We need a driverless stacker for our own plants: a forklift that fetches pallets from the lines, stacks them in the store and goes back for the next one without anybody on it. Our automation team will build about 30 a year and our maintenance people will look after them. They should be able to get the motors, battery and electronics out without jacking up the truck. It's a mid-priced machine: spend money on lifting and safety, not on looks.

Pallets are 800 x 1,200 mm to EN 13698-1, plus steel ones with the same footprint, picked up from either side. Load centre is 600 mm. Under the mezzanine, where headroom is 3.5 m, it has to lift 5,000 kg to 2 m. In the high store it has to put 2,000 kg at 7,000 mm, and get up there in less than a minute. Doors are 3.5 m high too. Aisles and pallet places are 1.75 m wide whichever way the pallet stands, and the turning bays only take a truck up to 2.9 m long. The goods lift allows 4,000 kg for the empty truck.

On the long runs I want 1.5 m/s with loads up to 2,500 kg. Heavier loads only move a few metres and can creep. Count on ten pallets an hour, 200 m of driving and one high lift each, for eight hours between proper charges, and it should go to the charger by itself. The halls are indoors with flat concrete, but can drop to 5 °C in winter. People walk in the same aisles, so it must meet ISO 3691-4.

The designer's answer:

**A heavy load low, a lighter one high**

There are two load cases. One is 5,000 kg at 600 mm with the mast still short under the mezzanine. The other is 2,000 kg at 7,000 mm, where mast lean matters more than weight. I rate the truck by a chart between them: 5,000 kg to 2,300 mm, 4,000 to 4,000, 3,000 to 5,000, 2,500 to 6,000 and 2,000 to 7,000.

A counterbalanced truck is the first candidate. With its front axle under the mast, the load hangs 867 mm ahead of that axle. A 4,000 kg truck would need its centre of mass 5,000 × 867 / 4,000 = 1,080 mm behind the axle merely to balance. Within 2.9 m only about 1.56 m of body remains there, and the heavy mast stands on the axle itself. That loses.

So the truck straddles the pallet. Two fixed legs, 1,300 mm apart inside, put the load wheels at y 1,805, and the load sits only 114 mm beyond them. The 850 kg battery at y 668 resists with 850 × 1.137 = 966 kg·m, against the load's 5,000 × 0.114 = 570 kg·m. Each leg is 110 mm wide, so with contact edges the truck measures 1,583 mm.

**Seven metres from under a 3.5 m door**

A two-stage mast filling the doorway would reach about 5.5 m, so three stages are needed. The carriage first climbs 2,215 mm inside the inner stage while the mast stays closed. Then the middle and inner stages each extend 2,350 mm. From a lowered fork top of 85 mm that makes 7,000 mm.

Two side cylinders would keep a driver's view clear, but there is no driver. A 60 mm bore leaves room for a rod of about 50 mm, which buckles at 115 kN over this stroke, 2.5 times its 47 kN. One central ram with a 70 mm rod buckles at π²EI/L² = 442 kN, against 94 kN with 4,000 kg aboard: 78 kN for the load at 2:1, the rest for mast and carriage. It has an 85 mm bore and needs 166 bar.

The free-lift ram has a 90 mm bore. It lifts load, carriage and forks at 2:1: 2 × 5,310 kg × 9.81 = 104 kN, or 164 bar. For the same load the main ram always needs more pressure, by about 17 bar when empty. Cold oil at 5 °C should cost the free-lift line about 12 bar, so the free lift still goes first. That is an estimate to test.

Each carriage chain pulls 26 kN. The standard's minimum breaking load for this size, BL834, is 129 kN, just under five times that, so it must be a make rated for 150 kN, which the parts list doesn't ask for yet. At 29 L/min and 165 bar the pump delivers 8 kW, within its 12 kW motor. The two rams take 20.4 L from a 33 L tank.

The uprights are bought hot-rolled I-sections, 154 × 68 mm, sawn and bored by the stockist. The carriage rollers stand 600 mm apart, and the load alone puts 49 kN × 765 / 600 / 2 = 31 kN on each. At full height the stage rollers are still at least 485 mm apart. Bronze pads in the roller pins take side thrust. The crown over the main ram is a 25 mm plate on edge, because the ram stands 66 mm behind the sheaves and the plate's height carries that twist into the uprights.

The forks are 125 × 60 mm boron steel. Half the load bends a heel with 24.5 kN × 600 mm / 75,000 mm³ = 196 MPa, a little more with the photocell cable's groove. They lock at three widths; the narrowest, 498 mm over both, enters the end of a pallet.

**One wheel in each leg**

The load alone puts 26 kN on each load wheel, and I estimate 33 kN with the truck's share. Two wheels in line would halve the tread load. But the drive wheel steers ±90°, so the truck can pivot about the middle of the load axle. Single wheels then roll, while tandem wheels would scrape sideways. I take one 285 × 80 mm polyurethane wheel per leg and pay with creeping speed above 2,500 kg. The leg is a welded box 170 mm deep. At its root 33 kN × 676 mm gives about 84 MPa.

The drive wheel stands on the centre line. With 2,500 kg aboard, rolling at 2 % needs 1.2 kN. The 620 N·m rated at the wheel gives 3.6 kN, and 5.4 kW at 1.5 m/s from the 6 kW motor through 30:1. Steering turns a slewing ring through 336:1 and is rated 600 N·m at 45°/s, about 0.47 kW from a 0.8 kW motor. Two acetal pads, 15 mm over the floor, catch the truck if it leans.

**Plate, sheet and bar for thirty trucks**

Thirty a year pays for no moulds or dies. Most structural pieces are laser- or plasma-cut S355, welded; covers are sheet steel. Where position matters, machining settles it: both motor seats and the slewing ring's recess are milled in one clamping, and the axle holes are drilled through both leg plates after welding. Sheaves and pins are turned. Drive, cylinders, pump, chains, rollers, inverters and sensors are bought.

The outer mast with its legs is one weldment, held to the chassis by twelve M20 bolts and two dowels. The drive wheel's push bends that joint with at most 21 kN × 0.715 m = 15 kN·m. Over 850 mm between outer rows that is 18 kN on four bolts.

**Power, lines and people**

A lead battery would gas under the switchgear, so I choose sealed lithium iron phosphate, 48 V and 545 Ah, in a heavy tray that doubles as counterweight. It rolls out sideways. All drives at their ratings draw 470 A, behind a 500 A fuse.

Seven cables and one oil pipe climb a folded tray on the mast. Hose and fork cable continue over a pulley on the middle stage, whose carrier slides to tighten them.

A floor scanner covers travel body first. No safety scanner looks toward the forks or sides, so a safety controller holds those directions to 0.3 m/s. It also reads oil pressure, fork height and a slack switch on each of the four chains.

**Assembly and service**

Chassis, mast frames and carriage are welded and painted first. Drive and hydraulics go in, then the nested stages enter the outer mast from above. The mast is bolted on, followed by forks, hood, skirts, battery, electrics and covers. For service the door post unbolts and the traction motor comes out forwards. The steering motor lifts out with its pinion. Once its cables and four screws are off, the electrical plate lifts out with its units, which frees the pump.

**Check against the brief**

- 5,000 kg to 2 m under 3.5 m: reach met, 2,300 mm with the truck at 3,160 mm over the aerial. Tyre capacity to be confirmed.
- 2,000 kg at 7,000 mm: reach met. I estimate 95 mm of lean, and tipping only at slopes of 10 % or more across the chart. To be tested.
- Under a minute: met at rated speeds, 2,215 / 150 + 4,700 / 170 = 42 s.
- 1.5 m/s with 2,500 kg: drive power met by calculation, body first; about 20 kN on each load tyre at this speed is to be confirmed.
- Door, width, length: met at 3,160, 1,583 and 2,624 mm, against 3,500, 1,750 and 2,900.
- Empty mass: estimated 3,550 kg, under the goods lift's 4,000, to be weighed.
- Pallets either way: met for EN 13698-1 with the forks locked at their narrowest, and with 50 mm a side between the legs for the 1,200 mm width. At the pallet's tighter end, 498 mm over both forks goes into 600, and the 248 mm between them passes the 145 mm middle block. The steel pallets' openings aren't known; the buyer must give them.
- Eight hours: about 17 of 26 kWh, from 80 pallets at 0.18 kWh for driving and lifting and 8 h at 0.3 kW for the electronics; to be tested. Of the 360 s for each pallet, driving and lifting take 200 / 1.5 + 42 = 175 s; lowering and creeping have yet to be timed. A charging contact on the right skirt lets it charge alone.
- 5 °C: to be tested, as above.
- ISO 3691-4: designed for, to be assessed. One point is open: a 1,750 mm aisle leaves 83 mm a side, where the standard asks 500 mm for people to get clear. The buyer must widen these aisles or agree to marked hazard zones without walkers.
- Service without jacking: met for motors, battery and electronics.
- Thirty a year: met, no piece we make needs a mould or die. Price: not costed.

The weakest spot is the load tyre: 33 kN is more than catalogues give this size for continuous travel, so its maker must confirm the creeping duty, or the legs need a wider wheel. The carriage bars measure 407 mm over both instead of the standard 635, so the forks are made to order. The carriage weld beside the upper hooks must be ground by hand. If the carriage jams, relief pressure bends the free-lift yoke's base. A 25 mm base would bear about 370 MPa by a simple beam sum, over its yield of 345, so it is 30 mm thick, which brings the stress down to 370 × (25/30)² = 257 MPa. The sheave pin stands 125 mm above the ram, which keeps the sheave 3 mm clear of the yoke screw's head. The jam has to be tested before release.

design.py (build123d, millimetres) builds the pieces and their assembly, and ends with product, the parts list, where each made piece names the folder of its shop programs. Its other words: bodies: what moves as one, the first standing still; joins: how the copies of a body hold; joints: a tree, each at 0 in the pose drawn; stops: copies that meet at the end of a range; loops: pins that close a linkage; couples: gears, screws, belts and cables; rolls: how it runs on the floor; springs: their two ends; cables: drawn only; order: each copy with the way it comes from, and how far; show: about six seconds of the product at work; set: formed after fitting; along: threaded on before the wire is fixed; carries: the load of its use; yearly: how many are made in a year; spec: the ratings, loads, sizes and flows of such a product; drives: what moves each axis; tools: tool points with their payload; unit: two parts of one bought reducer or screw. Part 1 of 5:

FILE: design.py
"""Driverless straddle stacker: 5,000 kg in free lift, falling to 2,000 kg at 7,000 mm. x runs across the truck, y from the nose to the fork tips, z up."""
from functools import cache
from math import acos, cos, degrees, hypot, pi, radians, sin, tan

from build123d import *


X, Y, Z = Vector(1, 0, 0), Vector(0, 1, 0), Vector(0, 0, 1)
SIDES = (1, -1)  # operator's side first
PITCH = {3: 0.5, 4: 0.7, 5: 0.8, 6: 1, 8: 1.25, 10: 1.5, 12: 1.75, 14: 1.5, 16: 2, 18: 1, 20: 2.5, 21: 1.814, 22: 1.5}  # 21 stands for G1/2
CLEAR = {3: 3.4, 4: 4.5, 5: 5.5, 6: 6.6, 8: 9, 10: 11, 12: 13.5, 16: 17.5, 18: 18.5, 20: 22, 22: 22.3}
PRESS, TYRE_PRESS = 0.04, 0.09  # interference of pressed pins, and of a tyre's band
EDGE_BREAK = 0.3  # turned on the sheaves' rims, and ground on the open cut edges of sheet and plate before coating; bend reliefs and small holes are deburred by hand

# ---------------------------------------------------------------- body
HEIGHT, FLOOR = 3160, 40  # over the aerial; ground clearance
HALF, BODY_END = 525, 925
SKIRT_TOP, SHOULDER, TOP, TOP_HALF = 270, 1045, 1290, 395
VEE, DOOR_LEAN, LID_LEAN = 7, 15, 25
PLATE, WALL, SKIRT_T, COVER_T = 15, 5, 5, 2
INSIDE = HALF - WALL
RETURN = 70  # how far the skirt and the doors wrap round the corners
SEAM, GROMMET_HOLE = 3, 16
DOOR_Z, LID_Z, LID_END = (SKIRT_TOP + 5, SHOULDER - SEAM), SHOULDER + SEAM, 795
COVER_R, ARCH_R = 8, 8
HATCH_Y, HATCH_Z = (478, 872), (283, 987)
RECESS_Y, RECESS_Z, RECESS_SIZE, RECESS_DEPTH = 256, 633, 86, 42
DOOR_HINGES, HATCH_HINGES, LID_HINGE_X = (353, 965), (336, 923), 335
HINGE_L, HINGE_W, HINGE_T, HINGE_RISE = 60, 25, 6, 7
HINGE_HOLES = (16, 19)  # from the pin, along the pin
OPENING = 100  # of doors, hatches and lid
LATCH_X, LATCH_Z, LID_LATCH_Z, HATCH_LATCH = 62, (354, 970), 1108, (516, 629)
CAM_GRIP, CAM_L = 32, 65
VENT_X, VENT_Z, VENT, VENT_PITCH, FAN_T = 300, 680, 130, 105, 25
EARTH_X, EARTH_Z = 40, 304
GUARD_R, GUARD_T, GUARD_Y, GUARD_Z, GUARD_FLAT = 80, 4, -82, (55, 258), 85
SCAN_Z, SLIT = 101, 26
SCANNER_HOLES = [(s * 38, z) for s in SIDES for z in (160, 225)]
NOSE_SCREWS = [(45, 100), (45, 215)]  # y and z; put in from behind the doors, so that the front skirt comes off alone
SPONSON_T, SPONSON_TOP = 4, 256
SPONSON_BOLTS, SPONSON_BOLT_Z = (125, 520), 195
EDGE_RAIL, EDGE_Z, EDGE_SCREW_Z = 8, 76, 67
CHAMBER, CHAMBER_Z, CHAMBER_WAYS, CHAMBER_SLOT = (6, 10), 57, (2290, 900), (50, 12)  # behind the rail, the leg sensor's cable passes the wheel
CHARGE_Y, CHARGE_Z, CHARGE_SCREW, CHARGE_STUD = 866, 148, 34, 45
CHARGE_PLATE_SCREWS = [(i * 30, j * CHARGE_STUD) for j in SIDES for i in SIDES]

# ---------------------------------------------------------------- inside of the body
BULKHEAD_Y, REAR_Y = 455, BODY_END - PLATE
DECK_Z, SHELF_Z, SHELF_T = SKIRT_TOP + PLATE, 1035, 8
DRIVE_Z, DRIVE_T, DRIVE_FRONT = 450, 30, 70
DRIVE_TOP = DRIVE_Z + DRIVE_T
POST_T, POST_TENON, POST_FOOT, POST_SCREWS = 20, (1000, 1020), 20, (83, 103)
BATTERY, BATTERY_Y, BATTERY_Z, BATTERY_PLAY = (960, 366, 660), 668, DECK_Z + 6, 3
TRAY_WALL, TRAY_FLOOR, CELLS_H = 25, 130, 590
BED_X, BED_D, BED_L, BED_AXLE, BEARER_H = range(-400, 401, 160), 60, 300, 20, 45  # the rollers under the battery
BED_Z, BEARER_Y = BATTERY_Z - BED_D / 2, BED_L / 2 + 3 + PLATE / 2
PLUG_X, PLUG_Z, PLUG_SIZE, PLUG_PITCH, PLUG_POLE = 420, 995, (92, 46), 112, 22
BATTERY_STOP_PITCH, BATTERY_STOP_H, BATTERY_STOP_X = 240, 40, BATTERY[0] / 2 + 16
GUIDE_L, GUIDE_Z, GUIDE_X, GUIDE_LEAD = 900, (330, 860), 325, 60  # the lead-in in degrees
GUIDE_T = BATTERY_Y - BATTERY[1] / 2 - BATTERY_PLAY - BULKHEAD_Y - PLATE
PAD_AT, PAD_D, PAD_H, PAD_LUG_T = (445, 85), 60, 25, 20
EARTH_STUDS = [(s * 340, 88) for s in SIDES]
HARNESS_Y, HARNESS_Z = 860, 150  # way from the body into the side skirts
RISER_Y, RISER = 877, (336, 40)  # way down behind the battery, also for the spanner on the main cylinder's port
DUCT_X, HOSE_DUCT_X, DUCT_Y = 205, -183, BULKHEAD_Y - 45  # ways through the drive plate, for cables and for hoses
MAST_BOLT_X, MAST_BOLT_PITCH, MAST_BOLT_Z = 320, 160, (100, 370, 950)
MAST_WINDOW_Z, MAST_WINDOW, OIL_Z, SWITCH_AT = 1180, (240, 110), 100, (118, 190)
SHELF_HALF, SHELF_Y = 370, (350, REAR_Y - 1)
SHELF_SCREWS = [(s * 340, y) for s in SIDES for y in (BULKHEAD_Y + PLATE / 2, REAR_Y - 10)]
STRUT_X, STRUT_FOOT, STRUT_HEAD, STRUT_LUG_T = -358, (765, 1077), (470, 1245), 8

# ---------------------------------------------------------------- drive unit
DRIVE_Y, WHEEL_D, WHEEL_W, RIM_D = 235, 343, 140, 273
AXLE_Z = WHEEL_D / 2
SPUR, BEVEL, LAYSHAFT_X = 3.6, 25 / 3, -115
MODULE, RING_TEETH, PINION_TEETH, BACKLASH = 4, 96, 20, 0.3
STEER_X = MODULE * (RING_TEETH + PINION_TEETH) / 2
RING_Z, GEAR_W, RACE_R, RACE_BORE_R = 400, 38, 158, 118
PILOT, PILOT_R = 3, RACE_R + 0.03  # the recess that centres the slewing ring
RING_BOLT_R, CASE_BOLT_R, MOTOR_BOLT_R, STEER_BOLT_R, WHEEL_BOLT_R, STOP_R = 138, 172, 132, 65, 55, 90
STOP_D, STOP_TIP, STOP_SPIGOT = 36, 20, 15
STEER_SHAFT, KEY_W, KEYWAY = 30, 8, 18.3  # key DIN 6885 8 x 7
MOTOR_TOP, MOTOR_EAR, MOTOR_SEATS = 790, 16, [(0, 110), (STEER_X, 92)]
PUMP_AT, PUMP_PITCH = (-370, 325), 175
TANK_X, TANK_Y, TANK_H, FILLER_AT = (-502, -226), (128, 450), 405, (-300, 170)  # 33 l; the two rams take 20.4 l
PUMP_SPIGOT, PUMP_SEAL_Z = 124, -38
TANK_SCREWS = [(x, y) for x in (-485, -255) for y in (205, 435)]
VALVE_AT, VALVE_PITCH, VALVE_H, VALVE_FOOT = (-430, 150), 120, 130, 20
PORTS, PORT_Y, PUMP_PORT_Y, COUPLING_L = {"pump": 32, "main": 72, "free": 112}, -22, -40, 40  # heights over the drive plate
RETURN_AT, RETURN_D, SOLENOIDS, SENSOR_AT = (0, 15), 24, [(k * 22, 15) for k in SIDES], (0, -24)  # on the valve block
LOWERING_KNOB = (-22, -40, 95)  # on the valve block, behind the left door
HOSE_D, HOSE_R, PIPE_D, PIPE_R, UNION = 20, 90, 15, 30, 27  # thermoplastic hose DN12 and pipe 15 x 1.5, each with its least bend; the spanner of their unions, 15L of ISO 8434-1

# ---------------------------------------------------------------- mast
MAST_HALF, MAST_Y, MAST_TOP = 350, 975, 3075
FLANGE_W, FLANGE_T, WEB_T, WEB_R, CHANNEL = 68, 20, 12, 2, 114  # a hot-rolled mast section
DEPTH = CHANNEL + 2 * FLANGE_T
STEP_X, STEP_Y = (FLANGE_W + WEB_T) / 2 + 3, FLANGE_T + 3  # from one stage to the next
STAGE_X = [MAST_HALF - FLANGE_W / 2 - k * STEP_X for k in range(3)]
STAGE_Y = [MAST_Y + k * STEP_Y for k in range(3)]
STAGE_Z, TOP_TIE_T = [FLOOR, 72, 120], 20
STAGE_TOP = [MAST_TOP, MAST_TOP, MAST_TOP - TOP_TIE_T]
MAST_L = [top - foot for foot, top in zip(STAGE_Z, STAGE_TOP)]
ROLLER_D, ROLLER_GAP, ROLLER_END, NOTCH = CHANNEL - 0.8, 1.5, 60, 125
ROLLER_W = STEP_X - WEB_T - 2 * ROLLER_GAP
PIN_D, PIN_HOLE, STUB_D, JOURNAL_D = 40, 40.2, 56, 39.95  # the journal is f7: a slip fit in a bearing, with room for retaining compound
SPACER_T, SHIM_T, SHIM_PLAY = 3.5, 1.2, 0.3  # beside bearings in a welded fork: the shims are chosen to leave this play, and take up the weld's 1 mm
SPACER = SPACER_T + SHIM_T + SHIM_PLAY
STUB_L, BOSS_L = WEB_T + ROLLER_GAP, (FLANGE_W + WEB_T) / 2 + ROLLER_GAP
THRUST_D, THRUST_L, THRUST_SEAT = 30, 12, ROLLER_W - 11  # a bronze pad in each roller's pin takes the side thrust, set 0.5 off the next web by a screw with a locking patch (DIN 267-28)
CROSS_T, FOOT_T, FOOT_Z, TIE_T = 25, 40, 30, 40
FOOT_GUSSET_X, FOOT_GUSSET_H = 62, 58
BOSS_SCREW, BUFFER_H, BUFFER_Y = 13 - BOSS_L, 10, 1130
CROSS_Y = MAST_Y - CROSS_T
HEAD_T, HEAD_DECK_T, HEAD_Z, LEDGE_Z = 20, 25, (2590, 2868), 2600
HEAD_TOP = HEAD_Z[1] + HEAD_DECK_T
LEDGE_SCREWS, RING_BOLT_AT = [(s * 330, 941) for s in SIDES], (50, 935)
LINES = {"left chain": (-50, 5), "forks": (-40, 8), "laser": (-9, 10), "scanner": (4, 10), "lamps": (17, 8), "aerial": (29, 8), "right chain": (50, 5)}  # up the mast: x, diameter
LINE_TRAY, LINE_TRAY_T, LINE_TRAY_Y, LINE_TRAY_FOOT = (160, 32), 5, MAST_Y - 5, MAST_BOLT_Z[2] + 50  # stands between the lines and the middle stage, 13 from its tie
TIE_SLOTS, LINE_TRAY_NOTCH = [(x, z) for z in range(1300, 2501, 200) for x in (-58, -26, 40, 58)], (116, 55)  # the lines are tied every 200
TRAY_FACE = LINE_TRAY_Y - LINE_TRAY_T
CLAMP, CLAMP_Z, CLAMP_PITCH = (152, 18, 16), HEAD_Z[0] + 14, 136
MAIN_Y, MAIN_OD, MAIN_BORE, ROD_D, MAIN_STROKE, MAIN_TOP = 1048, 95, 85, 70, 2350, 2660
MAIN_LUG, MAIN_LUG_T, MIDDLE_TIE_Z = (75, 2636), 30, (135, 210)
CROWN_Z, CROWN_T, CROWN_TOP, CROWN_EAR = 2680, 25, 2898, (160, 3050)  # the middle stage's top tie, a plate on edge
CROWN_Y = STAGE_Y[1] + FLANGE_T - CROWN_T
CHAIN_X, CHAIN_Y, CHAIN_H, CHAIN_W = 76, 1058, 24, 34  # leaf chain BL834
SHEAVE_D, TREAD_W, SHEAVE_RIM = 152, 37, 3  # pitch circle; ISO 4347: a tread of five pitches or more, 1.05 times as wide as the chain's pins are long
SHEAVE_Z, SHEAVE_LUG_X, SHEAVE_LUG_T, STAGE_SHEAVE_W = 3005, 52, 20, 44
SHEAVE_Y, DEAD_Y = CHAIN_Y - SHEAVE_D / 2, CHAIN_Y - SHEAVE_D
KEEPER_D, KEEPER_L, KEEPER_R = 10, 55, (SHEAVE_D + CHAIN_H) / 2 + 8  # pins that keep a slack chain on its sheave
KEEPER_AT = (SHEAVE_Y + KEEPER_R * cos(pi / 4), SHEAVE_Z + KEEPER_R * sin(pi / 4))
SADDLE_AT = (SHEAVE_Y - 40, SHEAVE_Z + PIN_D / 2 + 5.5)  # the screws over the sheave pin
ANCHOR_STUD, FOOT_STUD, SPLIT_PIN_END, ANCHOR_NUTS, WASHER_T, TAKE_UP = 150, 76, 6.5, (14.8, 8), 3, 51  # one end of each chain can be taken up by two pitches
SLACK, SLEEVE_D, FLAG_T, SLACK_SWITCH_X, SLACK_GAP = 6, 22, 8, 32, 2  # a spring draws a slack chain's anchor down so far, and its flag away from a switch
SPRING_WIRE, SPRING_D, SPRING_COILS, SPRING_FREE, SPRING_L = 2.8, 29, 3, 38, 19  # 220 N, and 150 N when drawn down; a slack chain pulls 75 N, that of the empty forks 1,500 N
SLEEVE_BORE, SLEEVE_FLANGE, SLEEVE_HOLE, SPRING_SEAT = 17, 30, SLEEVE_D + 0.5, SPRING_D + 2
ANCHOR_RISE, CLEVIS_H = SLACK + WASHER_T + ANCHOR_NUTS[1] + TAKE_UP, 40
BEARING_D, BEARING_W = 68, 38  # NNF 5008
PULLEY_D, PULLEY_W, PULLEY_GROOVES = 192, 38, {"hose": (-126, HOSE_D), "forks": (-108.5, LINES["forks"][1])}  # pitch circle; x and diameter of each line
PULLEY_X, PULLEY_RIM, PULLEY_AXLE, PULLEY_AXLE_L = -120.5, PULLEY_D / 2 + 6, 16, 40
CARRIER_X, CARRIER_T, CARRIER_FOOT, CARRIER_SCREWS = (-236, -154), 25, 2915, [(-220, z) for z in (2965, 3025)]
HOSE_TAKE_UP = (-3, 29)  # the pulley's carrier slides so far, which takes up twice as much hose
PULLEY_Y, HOSE_GUARD_R, HOSE_GUARD_T, HOSE_GUARD_L, HOSE_GUARD_SCREWS = CROWN_Y - CARRIER_T / 2, PULLEY_RIM + 6, 3, 60, (-164, -184)  # nearer to the rim than the cable is thick
PIN_END = CHAIN_X + BEARING_W / 2
HOSE_X, HOSE_Y = PULLEY_GROOVES["hose"][0], [PULLEY_Y + k * PULLEY_D / 2 for k in (-1, 1)]
ELBOW_H, ELBOW_FOOT, ELBOW_NUT, ELBOW_PIPE, ELBOW_SCREWS = 36, 20, 12, (5, -31, 20), [(-27, v) for v in (-36, 3)]  # where pipe and hose meet, about the hose
PIPE_AT, PIPE_WAY, WINDOW_ELBOW_Z = (-24, TRAY_FACE - ELBOW_PIPE[2]), 22, 1160
ADAPTOR_Y, ADAPTOR_END = MAIN_Y - MAIN_OD / 2 + 2, REAR_Y - 50  # brings the main cylinder's port into the chassis
FREE_X, FREE_Y, FREE_OD, FREE_BORE, FREE_TOP = -SHEAVE_D / 2, 1154, 100, 90, 1620
FREE_LIFT, TWIN = 2215, TREAD_W / 2 + 6
FREE_SHEAVE_W = 2 * (TWIN + SHEAVE_RIM) + TREAD_W
FREE_CHAINS = [FREE_Y + k * TWIN for k in SIDES]
STEADY_Z, STEADY_X, STEADY_W, STEADY_T, STEADY_SCREWS, FREE_BOLT = 1240, -157, 22, 25, (1050, 1080), 25  # it only keeps the barrel upright
FREE_PORT_H, CABLE_LOOP_X, CABLE_LOOP_Z, CABLE_TIE_Z = 56, -135, 215, 330  # the fork cable is tied to the barrel, with its spare length below
YOKE_Z, YOKE_T, YOKE_W, YOKE_RISE, YOKE_CHEEK, DIMPLE = FREE_TOP + 20, 30, 76, 125, 10, 3  # the yoke passes everything at 13 or more
OVER_RINGS = FREE_SHEAVE_W + 1
YOKE_GAP = OVER_RINGS + 2 * (SHIM_T + SHIM_PLAY)
TOP_TIE_SCREWS = [(s * STAGE_X[2] + k * 18, STAGE_Y[2] + DEPTH - FLANGE_T / 2) for s in SIDES for k in SIDES]

# ---------------------------------------------------------------- carriage and forks, heights with the forks lowered
RAISED = 380
BAR_Y, BAR_T, BAR_H, BAR_HALF, BAR_Z = 1214, 45, 130, 345, 88
CARRIAGE_H = 407  # the short shanks are forged to order
LIP_T, LIP_H, HOOK_T, HOOK_BRIDGE = 25.5, 19, 19, 28  # ISO 2328 class 4, whose hooks are made for a pull of 43 kN; here it is 41 kN
HOOK_PLAY, HOOK_SLACK, CHEEK_RELIEF = 2, 3, 16  # for forging and weld: at the lips, in height, and behind the upper hook
CHEEK_X, CHEEK_T, CARRIAGE_ROLLERS, CHAIN_LUG_Z, SPLITTER_AT = 173, 20, (180, 780), BAR_Z + CARRIAGE_H - BAR_H, (68, 1195)
RELIEF_Y, RELIEF_Z, RELIEF_R = BAR_Y - CHEEK_RELIEF, BAR_Z + CARRIAGE_H - LIP_H, 15  # it starts level with the upper bar's ledge; the weld's end is ground flush with its radius
CHEEK_RIB_T, CHEEK_RIB_Y, CHEEK_RIB_Z = 25, STAGE_Y[2] + DEPTH + 10, (STAGE_Z[2] + 10, 600)  # behind the inner upright
CHEEK_TOP, CARRIAGE_TIE = STAGE_TOP[2] - FREE_LIFT - BUFFER_H, (25, 100)
BUFFERS = [(s * (CHEEK_X + CHEEK_T / 2), BUFFER_Y) for s in SIDES]
FORK_W, FORK_T, FORK_L, FORK_TOP, FORK_TAPER, TIP_T, FORK_R = 125, 60, 1070, 85, 200, 36, 3  # 2,500 kg at 600 mm bend a heel with 205 MPa
FORK_X, FORK_Y, FORK_END = BAR_HALF - FORK_W / 2, BAR_Y + BAR_T, FORK_T + FORK_L
FORK_SETTINGS = [FORK_X - k * 48 for k in range(3)]  # the narrowest enters the end of an EN 13698-1 pallet
END_STOP_Z, WIRE_POST_Z = -32, -95  # under the upper bar's top
CELL_Z, POCKET, POCKET_R, POCKET_Y = FORK_TOP - TIP_T / 2, (76, 110, 20), 6, FORK_END - 85  #: deep, long, high
CELL_SCREWS = [FORK_END - y for y in (65, 95, 125)]
LEAD_Z, LEAD_GROOVE = BAR_Z + BAR_H + 12, (7, 11)  #; wide, deep
LEAD_COVER, LEAD_SCREWS, LEAD_SCREW_Z = (4, 910, 24), (-440, -145, 145, 440), CELL_Z - 10
LEAD_COVER_AT = (POCKET_Y - (POCKET[1] + LEAD_COVER[1]) / 2, CELL_Z - 5)
WIRE_X, WIRE_BOX_Z, WIRE_PITCH = -395, 290, 66

# ---------------------------------------------------------------- legs
LEG_X, LEG_W, LEG_T, LEG_TOP, LEG_SLOPE, LEG_END, LEG_TIP = 760, 110, 12, 210, 2205, 2400, 95
LEG_MID, LEG_GAP = LEG_X - LEG_W / 2, LEG_W - 2 * LEG_T
LEG_R, LEG_ROUND_Y = 10, MAST_Y + DEPTH + 12  # the rounded top edges begin clear of the root
ROOT_KNEE, ROOT_SIDE, ROOT_T, ROOT_R = (540, 405), 268, 10, 20
ROOT_END, LEG_COVER_T = MAST_Y + DEPTH, 6
ROOT_COVER, ROOT_SCREWS = (220, 115), [(u, v) for u in (-95, 95) for v in (-28, 28)]
LOAD_Y, LOAD_D, LOAD_W, LOAD_RIM, LOAD_BAND, LOAD_BEARING = 1805, 285, 80, 220, 236, (80, 28)  # BS2-2208
LOAD_Z, HUB_W = LOAD_D / 2, LEG_GAP - 2 * SPACER
AXLE_HOLE, AXLE_HEAD, AXLE_SCREW, RIB_Y = PIN_D + 0.2, (70, 4), 27, 2027
TIP_SCREWS, TIP_SCREW_Z, LEG_CABLE_Z = (LEG_MID - 5, LEG_MID + 30), 72, 120
SPONSON = [(HALF + 1, 12), (590, 12), (LEG_X, 750), (LEG_X, CROSS_Y - 2)]  # plan of a side skirt
FLARE_L, EDGE_L = 740, LEG_END - SPONSON[2][1] - 4
FLARE_SCREWS, EDGE_SCREWS = (-320, 0, 320), (-775, -390, 0, 390, 775)

# ---------------------------------------------------------------- hood and operator panel
HOOD_T, HOOD_Z = 3, (2865, 3085)
HOOD = [(87, 785), (430, 900), (430, 1149), (372, 1149)]  # half of the plan
HOOD_SCREWS, HOOD_NUT_HOLE = [(s * x, y) for s in SIDES for x, y in ((210, 860), (280, 886))], 8.7
LASER_Y, LASER_PITCH, AERIAL_AT = 860, 80, (-412, 912)
LAMP_AT, SPOT_Z, EYE_Y, EYE_PITCH, EYE_CABLE = (1082, 2997), 2990, 812, 36, (-60, 818)
EYE_FLANGE = 4
PANEL = [(455, 52), (710, 52), (705, 216), (512, 216)]  # y, and distance up the lid's side
PANEL_SCREWS = [(440, 40), (722, 40), (717, 228), (504, 228)]
DISPLAY_AT, DISPLAY_PITCH, PANEL_T = (635, 165), 90, 5
BUTTONS, BLUE_BUTTON, SELECTOR_AT, KEY_AT, BUZZER_AT = [(500, 82), (564, 82), (675, 82)], (630, 82), (597, 82), (505, 130), (527, 172)
ARCH_STOP, NOSE_STOP, PENDANT_AT, PENDANT = (870, 222), (-50, 1110), (848, 88), (72, 130, 44)

# Units on the electrical plate: size and places
INVERTER, STEER_INVERTER, CONTACTOR, FUSE, CONVERTER = (200, 150, 75), (140, 100, 55), (100, 60, 90), (130, 40, 40), (160, 90, 50)
SAFETY, COMPUTER, BOARD = (170, 100, 85), (210, 130, 60), (160, 100, 1.6)
UNITS = {"Drive inverter": (INVERTER, [(-225, 520), (-225, 700)]), "Steering inverter": (STEER_INVERTER, [(-240, 840)]),
         "Contactor": (CONTACTOR, [(-20, 500)]), "Charge contactor": (CONTACTOR, [(-20, 578)]),
         "Main fuse": (FUSE, [(-20, 650)]), "Charge fuse": (FUSE, [(10, 430)]), "Branch fuses": (FUSE, [(-20, 715)]), "Converter": (CONVERTER, [(-20, 810)]),
         "Safety controller": (SAFETY, [(235, 490)]), "Vehicle computer": (COMPUTER, [(235, 650)])}
BOARD_AT, STANDOFF = (235, 810), 10
BOARD_HOLES = [(i * (BOARD[0] / 2 - 5), j * (BOARD[1] / 2 - 5)) for i in SIDES for j in SIDES]
BOARD_PLUGS = {"supply": (-55, -41), "valves": (-15, -41), "lamps": (25, -41), "fans": (57, -41), "bus": (-50, 41), "sensors": (25, 41)}
SLOT_Y = 390
SHELF_SLOTS = [((-200, SLOT_Y), (260, 44)), ((190, SLOT_Y), (200, 44)), ((0, SHELF_Y[1]), (RISER[0], 94))]  # the last is open, so that the plate slides off the risers


# ================================================================ places
def at(point, axis=Z, across=None):
    """A place at point with its z along axis and its x along across."""
    return Plane(Vector(point), x_dir=across, z_dir=axis).location


def ring(r, count, start=0):
    return [(r * cos(radians(start + 360 * k / count)), r * sin(radians(start + 360 * k / count))) for k in range(count)]


def square(pitch):
    return [(i * pitch / 2, j * pitch / 2) for i in SIDES for j in SIDES]


def both(half):
    """A whole outline from its right half."""
    return [*half, *((-p[0], *p[1:]) for p in reversed(half))]


def nose(x, z):
    """The point of the skirt, door or lid front at x and z."""
    lean = (min(max(z, SKIRT_TOP), SHOULDER) - SKIRT_TOP) * tan(radians(DOOR_LEAN)) + max(z - SHOULDER, 0) * tan(radians(LID_LEAN))
    return Vector(x, lean - (HALF - abs(x)) * tan(radians(VEE)), z)


def on_nose(x, z):
    """A place on a door or on the lid's front: z outward, x toward the seam."""
    s, slope = (1 if x > 0 else -1), tan(radians(VEE))
    return at(nose(x, z), (s * slope, -1, tan(radians(LID_LEAN if z > SHOULDER else DOOR_LEAN))), (-s, -slope, 0))


def on_slope(y, up, s=1):
    """A place on the sloping side of the lid or arch: z outward, y up the slope."""
    rise = Vector(s * (TOP_HALF - HALF), 0, TOP - SHOULDER).normalized()
    return at(Vector(s * HALF, y, SHOULDER) + rise * up, (s * Y).cross(rise), s * Y)


def on_root(s):
    """The middle of a leg root's slope: z outward, x down the slope."""
    top, foot = Vector(s * ROOT_KNEE[0], MAST_Y + DEPTH / 2, ROOT_KNEE[1]), Vector(s * LEG_X, MAST_Y + DEPTH / 2, ROOT_SIDE)
    return at((top + foot) / 2, (foot - top).cross(s * Y), foot - top)


def on_flare(s, z=0):
    """The middle of a side skirt's flared face: z outward, y up."""
    a, b = (Vector(s * x, y, z) for x, y in SPONSON[1:3])
    return at((a + b) / 2, (s * (b - a)).cross(Z), s * (b - a))


def on_leg(s, z=0):
    """The middle of the straight contact edge: z outward, y up."""
    return at((s * LEG_X, (SPONSON[2][1] + LEG_END) / 2, z), s * X, s * Y)


def on_seam(point, outward, toward_frame):
    """A hinge's place: y outward, the fixed leaf along x."""
    return at(point, Vector(toward_frame).cross(outward), toward_frame)


def leaf_holes(hinge, leaf):
    """The two screws of the fixed (1) or moving (-1) leaf, on the panel's face, z outward."""
    return [hinge * at((leaf * HINGE_HOLES[0], 0, k * HINGE_HOLES[1]), Y) for k in SIDES]


DOOR_BACK = Vector(0, cos(radians(DOOR_LEAN)), -sin(radians(DOOR_LEAN)))
DOOR_HINGE = {s: [on_seam(nose(s * HALF, z) + Y * (RETURN - SEAM / 2), s * X, DOOR_BACK) for z in DOOR_HINGES] for s in SIDES}
HATCH_HINGE = {s: [on_seam((s * HALF, HATCH_Y[1] - 1, z), s * X, Y) for z in HATCH_HINGES] for s in SIDES}
LID_HINGE = [on_seam((s * LID_HINGE_X, LID_END + SEAM / 2, TOP), Z, Y) for s in SIDES]
HINGES = [*DOOR_HINGE[1], *DOOR_HINGE[-1], *HATCH_HINGE[1], *HATCH_HINGE[-1], *LID_HINGE]
LATCHES = [*(on_nose(LATCH_X, z) for z in LATCH_Z), *(at((s * HALF, *HATCH_LATCH), s * X, -Y) for s in SIDES), on_nose(LATCH_X, LID_LATCH_Z)]
VENTS = [on_nose(s * VENT_X, VENT_Z) for s in SIDES]
EARTHS = [on_nose(s * EARTH_X, EARTH_Z) for s in SIDES]
STOPS = [on_nose(*NOSE_STOP), *(on_slope(*ARCH_STOP, s) for s in SIDES)]
GROMMETS = [on_slope(PENDANT_AT[0] + 50, 22), at((0, HOOD[0][1], SPOT_Z - 26), -Y)]  # for the cables of pendant and spot
FACE_Y = nose(GUARD_FLAT, FLOOR).Y  # the flat of the skirt behind the scanner


# ================================================================ features
def outline(plane, corners):
    """A sketch on plane through corners (u, v), or (u, v, radius) for a rounded one."""
    with BuildSketch() as sketch:
        Polygon(*(c[:2] for c in corners), align=None)
        for u, v, radius in (c for c in corners if len(c) == 3):
            fillet(sketch.vertices().sort_by_distance((u, v, 0))[0], radius)
    return Plane(plane) * sketch.sketch if isinstance(plane, Location) else plane * sketch.sketch


def oblong(u0, u1, v0, v1, radius=0):
    return [(u, v, radius) if radius else (u, v) for u, v in ((u0, v0), (u1, v0), (u1, v1), (u0, v1))]


def centred(centre, size, radius=0):
    (u, v), (w, h) = centre, size
    return oblong(u - w / 2, u + w / 2, v - h / 2, v + h / 2, radius)


def block(x0, x1, y0, y1, z0, z1, mode=Mode.ADD):
    with Locations(((x0 + x1) / 2, (y0 + y1) / 2, (z0 + z1) / 2)):
        Box(abs(x1 - x0), abs(y1 - y0), abs(z1 - z0), mode=mode)


def rod(d, points, axis, length, mode=Mode.ADD):
    """Round bars that start at points."""
    with Locations(*(at(p, axis) for p in points)):
        Cylinder(d / 2, length, align=(Align.CENTER, Align.CENTER, Align.MIN), mode=mode)


def drill(d, points, axis, depth):
    rod(d, points, axis, depth, Mode.SUBTRACT)


def pierce(d, places, depth=8):
    """Holes square to a sheet, from places on its face."""
    with Locations(*places):
        Cylinder(d / 2, 2 * depth, mode=Mode.SUBTRACT)


def crest(r, start, end):
    """The top of a turned rim from start to end, with both edges broken."""
    step = EDGE_BREAK if end > start else -EDGE_BREAK
    return [(r - EDGE_BREAK, start), (r, start + step), (r, end - step), (r - EDGE_BREAK, end)]


def tap_blind(d, points, axis, depth):
    """Blind threads, drilled three pitches deeper."""
    core, deep = (d - PITCH[d]) / 2, depth + 3 * PITCH[d]
    tool = Solid.revolve(outline(Plane.XZ, [(0, 0), (d / 2, 0), (d / 2, depth), (core, depth), (core, deep), (0, deep + core * tan(radians(31)))]).face(), 360, Axis.Z)
    add([at(p, axis) * tool for p in points], mode=Mode.SUBTRACT)


def turned(corners, axis=Axis.Z, mode=Mode.ADD):
    """Revolves corners (radius, length) about z, or about x."""
    revolve(outline(Plane.XZ, corners if axis == Axis.Z else [(c[1], c[0], *c[2:]) for c in corners]), axis, mode=mode)


def folded(t, r, *panels):
    """Sheet of thickness t with bends of inside radius r. Panels are given by the corners of their outer face; each after the first starts with its bend line."""
    panels = [[Vector(p) for p in panel] for panel in panels]
    normals = [(p[1] - p[0]).cross(p[2] - p[1]).normalized() for p in panels]
    flats, inward, bends = list(panels), {}, []

    def set_back(corners, origin, way):
        kept = []
        for a, b in zip(corners, corners[1:] + corners[:1]):
            da, db = (a - origin).dot(way), (b - origin).dot(way)
            kept += [a] * (da > -1e-6) + ([a + (b - a) * (da / (da - db))] if da * db < -1e-9 else [])
        return kept

    for k, (a, b, *_) in list(enumerate(panels))[1:]:
        base = next(j for j in reversed(range(k)) if normals[j].cross(normals[k]).length > 1e-3 and all(abs((p - panels[j][0]).dot(normals[j])) < 1e-4 for p in (a, b)))
        line, ways = (b - a).normalized(), []
        for j in (base, k):
            away = sum(panels[j], Vector()) / len(panels[j]) - a
            ways.append((away - line * away.dot(line)).normalized())
        angle = 180 - ways[0].get_angle(ways[1])
        starts = [a + way * (r + t) * tan(radians(angle / 2)) for way in ways]
        for j, start, way, other in zip((base, k), starts, ways, ways[::-1]):
            inward[j] = (other - way * other.dot(way)).normalized()
            flats[j] = set_back(flats[j], start, way)
        bends.append((base, k, line, starts, ways, angle))
    solids = [Solid.extrude(Face(Wire.make_polygon(flat)), inward[j] * t) for j, flat in enumerate(flats)]
    for base, k, line, starts, ways, angle in bends:
        spans = [[(p - start).dot(line) for p in flats[j] if abs((p - start).dot(way)) < 1e-4] for j, start, way in zip((base, k), starts, ways)]
        lows, highs = [min(s) for s in spans], [max(s) for s in spans]
        ends = (max(lows) + t * (abs(lows[0] - lows[1]) > 0.01), min(highs) - t * (abs(highs[0] - highs[1]) > 0.01))  # corner reliefs
        a, b = (starts[0] + line * end for end in ends)
        section = Face(Wire.make_polygon([a, b, b + inward[base] * t, a + inward[base] * t]))
        solids.append(Solid.revolve(section, angle, Axis(a + inward[base] * (r + t), inward[base].cross(ways[0]))))
    return solids[0].fuse(*solids[1:], tol=1e-4).clean()


def strip(t, r, path, along):
    """A strip bent along path (its outer face), as wide as the vector along."""
    path = [Vector(p) for p in path]
    return folded(t, r, *([a, a + along, b + along, b] for a, b in zip(path, path[1:])))


def inset(path, t):
    """The line t to the left of a path of (u, v)."""
    path = [Vector(*p) for p in path]
    lefts = [Z.cross(b - a).normalized() for a, b in zip(path, path[1:])]
    shifts = [lefts[0], *((m + n) / (1 + m.dot(n)) for m, n in zip(lefts, lefts[1:])), lefts[-1]]
    return [tuple(p + shift * t)[:2] for p, shift in zip(path, shifts)]


def gear(teeth, turn=0):
    """Outline of an involute spur gear with round roots and a tooth at the angle turn."""
    pitch_r, edges = MODULE * teeth / 2, []
    base, root, tip = pitch_r * cos(radians(20)), pitch_r - 1.25 * MODULE, pitch_r + MODULE

    def half(r):
        slope = acos(min(base / r, 1))
        return (pi * MODULE - BACKLASH) / (4 * pitch_r) + tan(radians(20)) - radians(20) - tan(slope) + slope

    def point(r, k, angle):
        return Vector(r, 0).rotate(Axis.Z, turn + 360 * k / teeth + degrees(angle))

    low = max(base, root + MODULE / 2)
    flank, gap = [low + (tip - low) * share for share in (0, 0.12, 0.35, 0.65, 1)], 2 * (pi / teeth - half(low))
    hollow = [(0, 0), (0.05, 0.57), (0.17, 0.88), (0.5, 1), (0.83, 0.88), (0.95, 0.57), (1, 0)]  # across and down, as a hob leaves it
    for k in range(teeth):
        edges += [Edge.make_spline([point(r, k, side * half(r)) for r in flank]) for side in SIDES]
        edges += [Edge.make_line(point(tip, k, -half(tip)), point(tip, k, half(tip))), Edge.make_spline([point(low + (root - low) * v, k, half(low) + gap * u) for u, v in hollow])]
    return Face(Wire(edges))


# ================================================================ chassis
def make_rail():
    with BuildPart() as rail:
        extrude(outline(Plane.YZ, [(25, FLOOR), (REAR_Y, FLOOR), (REAR_Y, SKIRT_TOP), (BULKHEAD_Y, SKIRT_TOP), (BULKHEAD_Y, DRIVE_Z), (150, DRIVE_Z), (110, 255, 10), (25, 255)]), PLATE / 2, both=True)
        drill(CLEAR[8], [(-PLATE, *p) for p in NOSE_SCREWS], X, 2 * PLATE)
        drill(10, [(-PLATE, y, SPONSON_BOLT_Z) for y in SPONSON_BOLTS], X, 2 * PLATE)
        drill(50, [(-PLATE, HARNESS_Y, HARNESS_Z)], X, 2 * PLATE)
    return rail.part


def side_wall(s):
    with BuildPart() as wall:
        extrude(outline(Plane.YZ, [(RETURN, FLOOR), (BODY_END, FLOOR), (BODY_END, SHOULDER), (nose(HALF, SHOULDER).Y + RETURN, SHOULDER), (RETURN, SKIRT_TOP)]), WALL / 2, both=True)
        extrude(outline(Plane.YZ, oblong(*HATCH_Y, *HATCH_Z, 4)), WALL, both=True, mode=Mode.SUBTRACT)
        pierce(5, [Pos(-HALF, 0, 0) * p for hinge in DOOR_HINGE[1] + HATCH_HINGE[1] for p in leaf_holes(hinge, 1)])
        drill(CLEAR[10], [(-WALL, y, SPONSON_BOLT_Z) for y in SPONSON_BOLTS], X, 2 * WALL)
        drill(50, [(-WALL, HARNESS_Y, HARNESS_Z)], X, 2 * WALL)
        if s > 0:
            extrude(outline(Plane.YZ, centred((RECESS_Y, RECESS_Z), (RECESS_SIZE, RECESS_SIZE), 3)), WALL, both=True, mode=Mode.SUBTRACT)
    return wall.part


def make_right_wall():
    return side_wall(1)


def make_left_wall():
    return side_wall(-1)


def make_front_skirt():
    with BuildPart() as skirt:
        add(strip(SKIRT_T, 10, both([(HALF, RETURN, FLOOR), (HALF, 0, FLOOR), (GUARD_FLAT, FACE_Y, FLOOR)]), Z * (SKIRT_TOP - FLOOR)))
        drill(CLEAR[5], [(x, FACE_Y, z) for x, z in SCANNER_HOLES], Y, SKIRT_T)
        pierce(8, [at((s * HALF, *p), X) for s in SIDES for p in NOSE_SCREWS])
        drill(24, [(0, FACE_Y, 200)], Y, SKIRT_T)  # scanner cable
    return skirt.part


def make_guard():
    with BuildPart() as guard:
        with BuildSketch(Plane.XY.offset(GUARD_Z[0])):
            for r, mode in ((GUARD_R, Mode.ADD), (GUARD_R - GUARD_T, Mode.SUBTRACT)):
                with Locations((0, GUARD_Y + 50)):
                    SlotCenterToCenter(100, 2 * r, rotation=90, mode=mode)
        extrude(amount=GUARD_Z[1] - GUARD_Z[0])
        block(-100, 100, FACE_Y, 200, 0, 300, Mode.SUBTRACT)
        block(-100, 100, -200, GUARD_Y + 8, SCAN_Z - SLIT / 2, SCAN_Z + SLIT / 2, Mode.SUBTRACT)
        extrude(outline(Plane.XY.offset(SCAN_Z), [(0, GUARD_Y), *((x, GUARD_Y - 150) for x in (-50, 50))]), 65, dir=Z, mode=Mode.SUBTRACT)  # window for the display
    return guard.part


def make_guard_cap():
    with BuildPart() as cap:
        with BuildSketch():
            with BuildLine():
                Polyline((-GUARD_R, GUARD_Y), (-GUARD_R, FACE_Y), (GUARD_R, FACE_Y), (GUARD_R, GUARD_Y))
                ThreePointArc((GUARD_R, GUARD_Y), (0, GUARD_Y - GUARD_R), (-GUARD_R, GUARD_Y))
            make_face()
        extrude(amount=GUARD_T, dir=Z)
    return cap.part


def make_bulkhead():
    with BuildPart() as wall:
        extrude(outline(Plane.XZ, both([(INSIDE - PLATE, FLOOR), (INSIDE - PLATE, SKIRT_TOP), (INSIDE, SKIRT_TOP), (INSIDE, SHELF_Z)])), PLATE, dir=Y)
        for s in SIDES:
            extrude(outline(Plane.XZ, oblong(s * 40, s * 460, 70, 235, 25)), PLATE, dir=Y, mode=Mode.SUBTRACT)
            extrude(outline(Plane.XZ, oblong(s * (HALF - CAM_GRIP + 0.8), s * (HALF - CAM_GRIP - 15), HATCH_LATCH[1] - 55, HATCH_LATCH[1] + 55, 4)), PLATE, dir=Y, mode=Mode.SUBTRACT)
        extrude(outline(Plane.XZ, centred((PLUG_X, PLUG_Z), (PLUG_SIZE[0] + 1, PLUG_SIZE[1] + 1), 4)), PLATE, dir=Y, mode=Mode.SUBTRACT)
        extrude(outline(Plane.XZ, oblong(-POST_T / 2 - 0.3, POST_T / 2 + 0.3, POST_TENON[0], POST_TENON[1] + 0.6)), PLATE, dir=Y, mode=Mode.SUBTRACT)
        drill(6, [(PLUG_X + k * PLUG_PITCH / 2, 0, PLUG_Z) for k in SIDES], Y, PLATE)
        tap_blind(6, [(x, PLATE / 2, SHELF_Z) for x, y in SHELF_SCREWS[::2]], -Z, 14)
    return wall.part


BATTERY_SCREWS = [(s * BATTERY_STOP_X, BATTERY_Y + k * BATTERY_STOP_PITCH / 2) for s in SIDES for k in SIDES]


def make_deck():
    with BuildPart() as deck:
        extrude(outline(Plane.XY, oblong(-INSIDE, INSIDE, BULKHEAD_Y + PLATE, REAR_Y)), PLATE, dir=Z)
        drill(10, BATTERY_SCREWS, Z, PLATE)
        extrude(outline(Plane.XY, centred((0, RISER_Y), RISER, 15)), PLATE, dir=Z, mode=Mode.SUBTRACT)
        for x in BED_X:
            extrude(outline(Plane.XY, centred((x, BATTERY_Y), (BED_D + 6, 2 * BEARER_Y + PLATE + 2), 8)), PLATE, dir=Z, mode=Mode.SUBTRACT)
    return deck.part


def make_roller_bearer():
    with BuildPart() as bearer:  # under the deck; the axles of the battery's rollers lie in its notches
        extrude(outline(Plane.XZ, oblong(PLATE - INSIDE, INSIDE - PLATE, SKIRT_TOP - BEARER_H, SKIRT_TOP)), PLATE / 2, both=True)
        for x in BED_X:
            extrude(outline(Plane.XZ, oblong(x - BED_AXLE / 2 - 0.2, x + BED_AXLE / 2 + 0.2, BED_Z - BED_AXLE / 2, DECK_Z, 8)), PLATE, both=True, mode=Mode.SUBTRACT)
    return bearer.part


def make_battery_guide():
    with BuildPart() as guide:
        extrude(outline(Plane.XY, both([(GUIDE_L / 2, 0), (GUIDE_L / 2 - GUIDE_T * tan(radians(GUIDE_LEAD)), GUIDE_T)])), 15, both=True)
    return guide.part


def make_rear_guide():
    face = BATTERY_Y + BATTERY[1] / 2 + BATTERY_PLAY
    with BuildPart() as guide:  # the upper pair keeps the battery from tipping
        extrude(outline(Plane.XY, both([(145, REAR_Y), (145, face + 20), (100, face)])), PLATE / 2, both=True)
    return guide.part


def make_battery_stop():
    with BuildPart() as stop:
        Box(30, BATTERY_STOP_PITCH + 60, BATTERY_STOP_H, align=(Align.CENTER, Align.CENTER, Align.MIN))
        drill(CLEAR[10], [(0, k * BATTERY_STOP_PITCH / 2, 0) for k in SIDES], Z, BATTERY_STOP_H)
    return stop.part


ARCH = [(HALF, SHOULDER), (TOP_HALF, TOP), (-TOP_HALF, TOP), (-HALF, SHOULDER)]
MAST_BOLTS = [(s * MAST_BOLT_X + k * MAST_BOLT_PITCH / 2, z) for z in MAST_BOLT_Z for s in SIDES for k in SIDES]


def make_rear_plate():
    (x0, z0), (x1, z1) = inset(ARCH, WALL)[:2]
    with BuildPart() as plate:
        extrude(outline(Plane.XZ, both([(INSIDE, FLOOR), (INSIDE, z0 + (z1 - z0) * (INSIDE - x0) / (x1 - x0)), (x1, z1, ARCH_R)])), PLATE, dir=Y)
        drill(CLEAR[20], [(x, 0, z) for x, z in MAST_BOLTS], Y, PLATE)
        drill(50, [(0, 0, OIL_Z)], Y, PLATE)
        drill(30, [(SWITCH_AT[0], 0, SWITCH_AT[1])], Y, PLATE)
        extrude(outline(Plane.XZ, centred((0, MAST_WINDOW_Z), MAST_WINDOW, 15)), PLATE, dir=Y, mode=Mode.SUBTRACT)
    return plate.part


def make_mast_pad():
    with BuildPart() as pad:
        extrude(outline(Plane.XZ, oblong(-115, 115, -35, 35, 10)), CROSS_Y - BODY_END, dir=Y)
        drill(CLEAR[20], [(k * MAST_BOLT_PITCH / 2, 0, 0) for k in SIDES], Y, CROSS_Y - BODY_END)
        drill(16.1, [(0, 0, 0)], Y, CROSS_Y - BODY_END)  # dowel
    return pad.part


def make_ledge():
    with BuildPart() as ledge:
        block(-SHELF_HALF, SHELF_HALF, -10, 10, -30, 0)
        tap_blind(6, [(x, 0, 0) for x, y in SHELF_SCREWS[1::2]], -Z, 14)
    return ledge.part


def make_drive_plate():
    with BuildPart() as plate:
        extrude(outline(Plane.XY, both([(INSIDE - 50, DRIVE_FRONT), (INSIDE, 155), (INSIDE, BULKHEAD_Y)])), DRIVE_T, dir=Z)
        for x, d in MOTOR_SEATS:
            drill(d, [(x, DRIVE_Y, 0)], Z, DRIVE_T)
        with BuildSketch(Pos(0, DRIVE_Y)):  # seat and pilot of the slewing ring
            Circle(PILOT_R)
            Circle(RACE_BORE_R - 2, mode=Mode.SUBTRACT)
        extrude(amount=PILOT, mode=Mode.SUBTRACT)
        drill(CLEAR[12], [(x, DRIVE_Y + y, 0) for x, y in ring(RING_BOLT_R, 8, 22.5)], Z, DRIVE_T)
        drill(12, [(x, DRIVE_Y + y, 0) for x, y in ring(MOTOR_BOLT_R, 4, 45)], Z, DRIVE_T)
        drill(STOP_TIP, [(STOP_R, DRIVE_Y, 0)], Z, DRIVE_T)
        drill(PUMP_SPIGOT + 6, [(*PUMP_AT, 0)], Z, DRIVE_T)
        tap_blind(5, [(*p, DRIVE_T) for p in EARTH_STUDS], -Z, 14)
        drill(10, [(STEER_X + x, DRIVE_Y + y, 0) for x, y in ring(STEER_BOLT_R, 4, 45)] + [(PUMP_AT[0] + x, PUMP_AT[1] + y, 0) for x, y in square(PUMP_PITCH)], Z, DRIVE_T)
        drill(CLEAR[8], [(*p, 0) for p in TANK_SCREWS], Z, DRIVE_T)
        drill(8, [(VALVE_AT[0] + k * VALVE_PITCH / 2, VALVE_AT[1], 0) for k in SIDES] + [(0, y, 0) for y in POST_SCREWS], Z, DRIVE_T)
        drill(RETURN_D + 1, [Vector(VALVE_AT) + RETURN_AT], Z, DRIVE_T)
        drill(46, [(*FILLER_AT, 0)], Z, DRIVE_T)
        drill(44, [(DUCT_X, DUCT_Y, 0)], Z, DRIVE_T)
        extrude(outline(Plane.XY, centred((HOSE_DUCT_X, DUCT_Y), (64, 44), 20)), DRIVE_T, dir=Z, mode=Mode.SUBTRACT)
    return plate.part

def make_steering_stop():
    r, tip, low = STOP_D / 2, STOP_TIP / 2, RING_Z - DRIVE_Z + 2
    with BuildPart() as stop:  # its tip runs in the groove of the gearbox
        turned([(0, low - 12), (tip - 1, low - 12), (tip, low - 11), (tip, low), (r, low), (r, 0), (tip - 0.1, 0), (tip - 0.1, STOP_SPIGOT - 1), (tip - 1.1, STOP_SPIGOT), (0, STOP_SPIGOT)])
    return stop.part


def make_hatch_stop():
    with BuildPart() as stop:  # the hatch closes on it
        Box(8, HATCH_Y[1] - HATCH_Y[0] - 14, 15, align=(Align.MAX, Align.CENTER, Align.MAX))
    return stop.part


def make_post():
    def behind(z, depth):
        return nose(0, z).Y + depth, z

    stops = [behind(z + dz, depth) for z in (500, 880) for dz, depth in ((0, 16), (12, 6), (40, 6), (52, 16))]
    foot, toe, back = DRIVE_TOP + POST_FOOT, POST_SCREWS[1] + 12, BULKHEAD_Y + PLATE
    with BuildPart() as post:  # the doors close on it and the latches catch behind it; it comes out, for the motor's sake
        extrude(outline(Plane.YZ, [behind(290, 16), *stops, behind(SHOULDER, 16), behind(1150, 16), behind(1150, 34.5), behind(SHOULDER + 10, 34.5), (200, SHELF_Z, 8), (BULKHEAD_Y, SHELF_Z),
                                   (BULKHEAD_Y, POST_TENON[1]), (back, POST_TENON[1], 3), (back, POST_TENON[0], 3), (*behind(POST_TENON[0], 32.5), 6), (*behind(foot, 32.5), 8), (toe, foot), (toe, DRIVE_TOP),
                                   (DRIVE_FRONT, DRIVE_TOP), (DRIVE_FRONT, DRIVE_Z), (*behind(DRIVE_Z, 32.5), 8), behind(290, 32.5)]), POST_T / 2, both=True)
        drill(CLEAR[8], [(0, y, DRIVE_TOP) for y in POST_SCREWS], Z, POST_FOOT)
    return post.part


def make_arch():
    foot = on_slope(0, SEAM).position
    with BuildPart() as arch:
        add(strip(WALL, ARCH_R, [(x, LID_END + SEAM, z) for x, z in both([(foot.X, foot.Z), (TOP_HALF, TOP)])], Y * (BODY_END - LID_END - SEAM)))
        pierce(5, [p for hinge in LID_HINGE for p in leaf_holes(hinge, 1)] + [on_slope(*PENDANT_AT) * Pos(0, k * 35) for k in SIDES])
        pierce(CLEAR[22], STOPS[1:])
        pierce(GROMMET_HOLE, GROMMETS[:1])
    return arch.part


def make_recess():
    half = RECESS_SIZE / 2 + 4
    corners = [Vector(x, y, 0) for x, y in oblong(-half, half, -half, half)]
    sides = [(a + (b - a).normalized() * 2.5, b - (b - a).normalized() * 2.5) for a, b in zip(corners, corners[1:] + corners[:1])]
    with BuildPart() as tray:
        add(folded(COVER_T, 2, corners, *([a, b, b + Z * RECESS_DEPTH, a + Z * RECESS_DEPTH] for a, b in sides)))
        pierce(CLEAR[22], [Pos()])
    return tray.part


def make_pad_lug():
    with BuildPart() as lug:
        extrude(outline(Plane.XY, [(-35, -35, 20), (INSIDE - PLATE - PAD_AT[0], -35), (INSIDE - PLATE - PAD_AT[0], 40), (-35, 40, 20)]), PAD_LUG_T / 2, both=True)
        drill(10, [(0, 0, -PLATE)], Z, 2 * PLATE)
    return lug.part


def make_stabiliser_pad():
    with BuildPart() as pad:
        turned([(CLEAR[10] / 2, 0), (PAD_D / 2, 0), (PAD_D / 2, PAD_H - 4), (PAD_D / 2 - 4, PAD_H), (11, PAD_H), (11, 10), (CLEAR[10] / 2, 10)])
    return pad.part


def make_strut_lug():
    y, z = STRUT_FOOT
    with BuildPart() as lug:
        extrude(outline(Plane.YZ, [(y - 18, z - 18, 14), (REAR_Y, z - 25), (REAR_Y, z + 35), (y - 18, z + 18, 14)]), STRUT_LUG_T, dir=X)
        drill(8, [(0, y, z)], X, STRUT_LUG_T)
    return lug.part


# ================================================================ side skirts and covers
def side_skirt(s):
    with BuildPart() as skirt:
        add(strip(SPONSON_T, 4, [(s * x, y, FLOOR) for x, y in SPONSON], Z * (SPONSON_TOP - SPONSON_T - FLOOR)))
        (x0, y0), (x1, y1) = SPONSON[1:3]
        pierce(40, [on_flare(s, SPONSON_BOLT_Z) * Pos(s * (y - (y0 + y1) / 2) * hypot(x1 - x0, y1 - y0) / (y1 - y0), 0) for y in SPONSON_BOLTS])
        pierce(4, [on_flare(s, EDGE_SCREW_Z) * Pos(u, 0) for u in FLARE_SCREWS] + [on_leg(s, EDGE_SCREW_Z) * Pos(s * EDGE_SCREWS[0], 0)])
        pierce(8, [on_leg(s, 50) * Pos(s * (EDGE_SCREWS[0] + 30), 0), on_flare(s, 50) * Pos(s * (FLARE_L / 2 - 80), 0)])  # leads of the contact edges
        extrude(outline(Plane.YZ.offset(s * LEG_X), centred((CHAMBER_WAYS[1], CHAMBER_Z + 1), CHAMBER_SLOT, 5)), 2 * SPONSON_T, both=True, mode=Mode.SUBTRACT)
        if s > 0:
            pierce(CLEAR[6], [at((LEG_X, CHARGE_Y + k * CHARGE_SCREW, CHARGE_Z), X) for k in SIDES])
            pierce(24, [at((LEG_X, CHARGE_Y, CHARGE_Z + k * CHARGE_STUD), X) for k in SIDES])
    return skirt.part


def make_right_skirt():
    return side_skirt(1)


def make_left_skirt():
    return side_skirt(-1)


def make_skirt_top():
    with BuildPart() as top:
        extrude(outline(Plane.XY, [SPONSON[0], (*SPONSON[1], 8), (*SPONSON[2], 8), SPONSON[3], (SPONSON[0][0], SPONSON[3][1])]), SPONSON_T / 2, both=True)
    return top.part


def make_skirt_hanger():
    with BuildPart() as hanger:
        extrude(outline(Plane.YZ, oblong(RETURN + 10, HARNESS_Y - 60, SPONSON_BOLT_Z - 30, SPONSON_TOP - SPONSON_T)), WALL / 2, both=True)
        drill(CLEAR[10], [(-WALL, y, SPONSON_BOLT_Z) for y in SPONSON_BOLTS], X, 2 * WALL)
    return hanger.part


def door(s):
    seam, corner = ([nose(s * x, z) for z in DOOR_Z] for x in (SEAM / 2, HALF))
    flanges = [[seam[k], corner[k], nose(s * (HALF - 45), z) + way * 34, nose(s * 36, z) + way * 34] for k, (z, way) in enumerate(zip(DOOR_Z, (Y, DOOR_BACK)))]
    with BuildPart() as leaf:
        add(folded(COVER_T, COVER_R, [*seam, *corner[::-1]], [*corner, *(p + Y * (RETURN - SEAM) for p in corner[::-1])], *flanges))
        vent = VENTS[s < 0]
        pierce(112, [vent])
        pierce(CLEAR[4], [vent * Pos(*p) for p in square(VENT_PITCH)])
        pierce(CLEAR[5], [EARTHS[s < 0], *(p for hinge in DOOR_HINGE[s] for p in leaf_holes(hinge, -1))], 4)
        if s > 0:
            pierce(CLEAR[22], LATCHES[:2])
    return leaf.part


def make_right_door():
    return door(1)


def make_left_door():
    return door(-1)


def make_door_lip():
    down = COVER_T * hypot(1, hypot(tan(radians(VEE)), tan(radians(DOOR_LEAN))))
    low, high = DOOR_Z[0] + 60, DOOR_Z[1] - 30
    with BuildPart() as lip:  # on the left door, behind the right one
        add(folded(COVER_T, COVER_R, *([nose(0, low) + Y * down, nose(0, high) + Y * down, nose(x, high) + Y * down, nose(x, low) + Y * down] for x in (-30, 12))))
    return lip.part


def make_hatch():
    with BuildPart() as hatch:
        extrude(outline(Plane.YZ, oblong(HATCH_Y[0] + 2, HATCH_Y[1] - 2, HATCH_Z[0] + 4, HATCH_Z[1] - 2, 3)), COVER_T / 2, both=True)
        pierce(CLEAR[5], [Pos(-HALF, 0, 0) * p for hinge in HATCH_HINGE[1] for p in leaf_holes(hinge, -1)])
        pierce(CLEAR[22], [at((0, *HATCH_LATCH), X)])
    return hatch.part


def make_lid():
    foot_x, wrap = HALF - (HALF - TOP_HALF) * (LID_Z - SHOULDER) / (TOP - SHOULDER), Y * 32
    panels = [[(-TOP_HALF, LID_END, TOP), (TOP_HALF, LID_END, TOP), nose(TOP_HALF, TOP), nose(0, TOP), nose(-TOP_HALF, TOP)]]
    for s in SIDES:
        high, low = nose(s * TOP_HALF, TOP), nose(s * foot_x, LID_Z)
        under = high + (low - high).normalized() * 10
        panels += [[(s * TOP_HALF, LID_END, TOP), high + wrap, low + wrap, (s * foot_x, LID_END, LID_Z)],
                   [high, nose(s * 0.5, TOP), nose(s * 0.5, LID_Z), low],
                   [low, under, under + wrap - Y * 0.4, low + wrap - Y * 0.4]]
    with BuildPart() as lid:
        add(folded(COVER_T, COVER_R, *panels))
        extrude(outline(on_slope(0, 0), [(*p, 8) for p in PANEL]), 4, both=True, mode=Mode.SUBTRACT)
        pierce(CLEAR[4], [on_slope(*p) for p in PANEL_SCREWS])
        pierce(CLEAR[22], [LATCHES[4], STOPS[0]])
        pierce(CLEAR[5], [p for hinge in LID_HINGE for p in leaf_holes(hinge, -1)])
    return lid.part


def make_lid_lug():
    y, z = STRUT_HEAD
    with BuildPart() as lug:
        extrude(outline(Plane.YZ, [(y - 18, z - 18, 12), (y + 18, z - 18, 12), (y + 45, TOP - COVER_T), (y - 45, TOP - COVER_T)]), STRUT_LUG_T, dir=X)
        drill(8, [(0, y, z)], X, STRUT_LUG_T)
    return lug.part


def make_panel_plate():
    with BuildPart() as plate:
        extrude(outline(Plane.XY, [(y + 12 * (1 if y > 600 else -1.3), up + 10 * (1 if up > 100 else -1), 6) for y, up in PANEL_SCREWS]), PANEL_T, dir=-Z)
        drill(4, PANEL_SCREWS, -Z, PANEL_T)
        drill(CLEAR[22], [*BUTTONS, BLUE_BUTTON, SELECTOR_AT, KEY_AT, BUZZER_AT, DISPLAY_AT], -Z, PANEL_T)
        drill(CLEAR[4], [(DISPLAY_AT[0] + k * DISPLAY_PITCH / 2, DISPLAY_AT[1]) for k in SIDES], -Z, PANEL_T)
    return plate.part


def make_pendant_holder():
    u, v = PENDANT[0] / 2 + COVER_T + 1, PENDANT[1] / 2 + COVER_T
    walls = [((-u, -v + 3, 0), (-u, v - 10, 0)), ((u, -v + 3, 0), (u, v - 10, 0)), ((-u + 3, -v, 0), (0, -v, 0))]
    with BuildPart() as holder:
        add(folded(COVER_T, 2, [(x, y, 0) for x, y in oblong(-u, u, -v, v - 10)], *([a, b, Vector(b) + Z * 34, Vector(a) + Z * 34] for a, b in walls)))
        drill(CLEAR[5], [(0, k * 35) for k in SIDES], Z, COVER_T)
    return holder.part


def unit_screws(size):
    """Where a unit on the electrical plate has its screws: four on large ones, two on small."""
    return [(i * (size[0] / 2 - 7), j * (size[1] / 2 - 12)) for i in SIDES for j in (SIDES if size[1] > 120 else (0,))]


UNIT_SCREWS = [(x + u, y + v) for size, places in UNITS.values() for x, y in places for u, v in unit_screws(size)]


def make_electrical_plate():
    with BuildPart() as plate:
        extrude(outline(Plane.XY, oblong(-SHELF_HALF, SHELF_HALF, *SHELF_Y, 8)), SHELF_T, dir=Z)
        for centre, size in SHELF_SLOTS:
            extrude(outline(Plane.XY, centred(centre, size, 8)), SHELF_T, dir=Z, mode=Mode.SUBTRACT)
        drill(CLEAR[6], SHELF_SCREWS, Z, SHELF_T)
        drill(5, UNIT_SCREWS, Z, SHELF_T)
        drill(3, [(BOARD_AT[0] + u, BOARD_AT[1] + v) for u, v in BOARD_HOLES], Z, SHELF_T)
    return plate.part


def make_io_board():
    with BuildPart() as board:
        Box(*BOARD, align=(Align.CENTER, Align.CENTER, Align.MIN))
        drill(3.2, BOARD_HOLES, Z, BOARD[2])
    return board.part


# ================================================================ outer mast and legs
def make_cross_plate():
    with BuildPart() as plate:
        extrude(outline(Plane.XZ, both([(LEG_X, FLOOR), (LEG_X, ROOT_SIDE + 6, 15), (ROOT_KNEE[0], ROOT_KNEE[1] + 6, 15)])), CROSS_T, dir=Y)
        drill(20, [(x, 0, z) for x, z in MAST_BOLTS[:8]], Y, CROSS_T)
        drill(16 - PRESS, [(s * MAST_BOLT_X, 0, MAST_BOLT_Z[0]) for s in SIDES], Y, CROSS_T)
        drill(36, [(0, 0, OIL_Z)], Y, CROSS_T)
        drill(36, [(s * LEG_MID, 0, LEG_CABLE_Z) for s in SIDES], Y, CROSS_T)
        drill(CLEAR[18], [(SWITCH_AT[0], 0, SWITCH_AT[1])], Y, CROSS_T)
    return plate.part


def make_mast_tie():
    with BuildPart() as tie:
        extrude(outline(Plane.XZ, oblong(-435, 435, -50, 50, 15)), CROSS_T, dir=Y)
        drill(20, [(x, 0, 0) for x, z in MAST_BOLTS[8:]], Y, CROSS_T)
    return tie.part
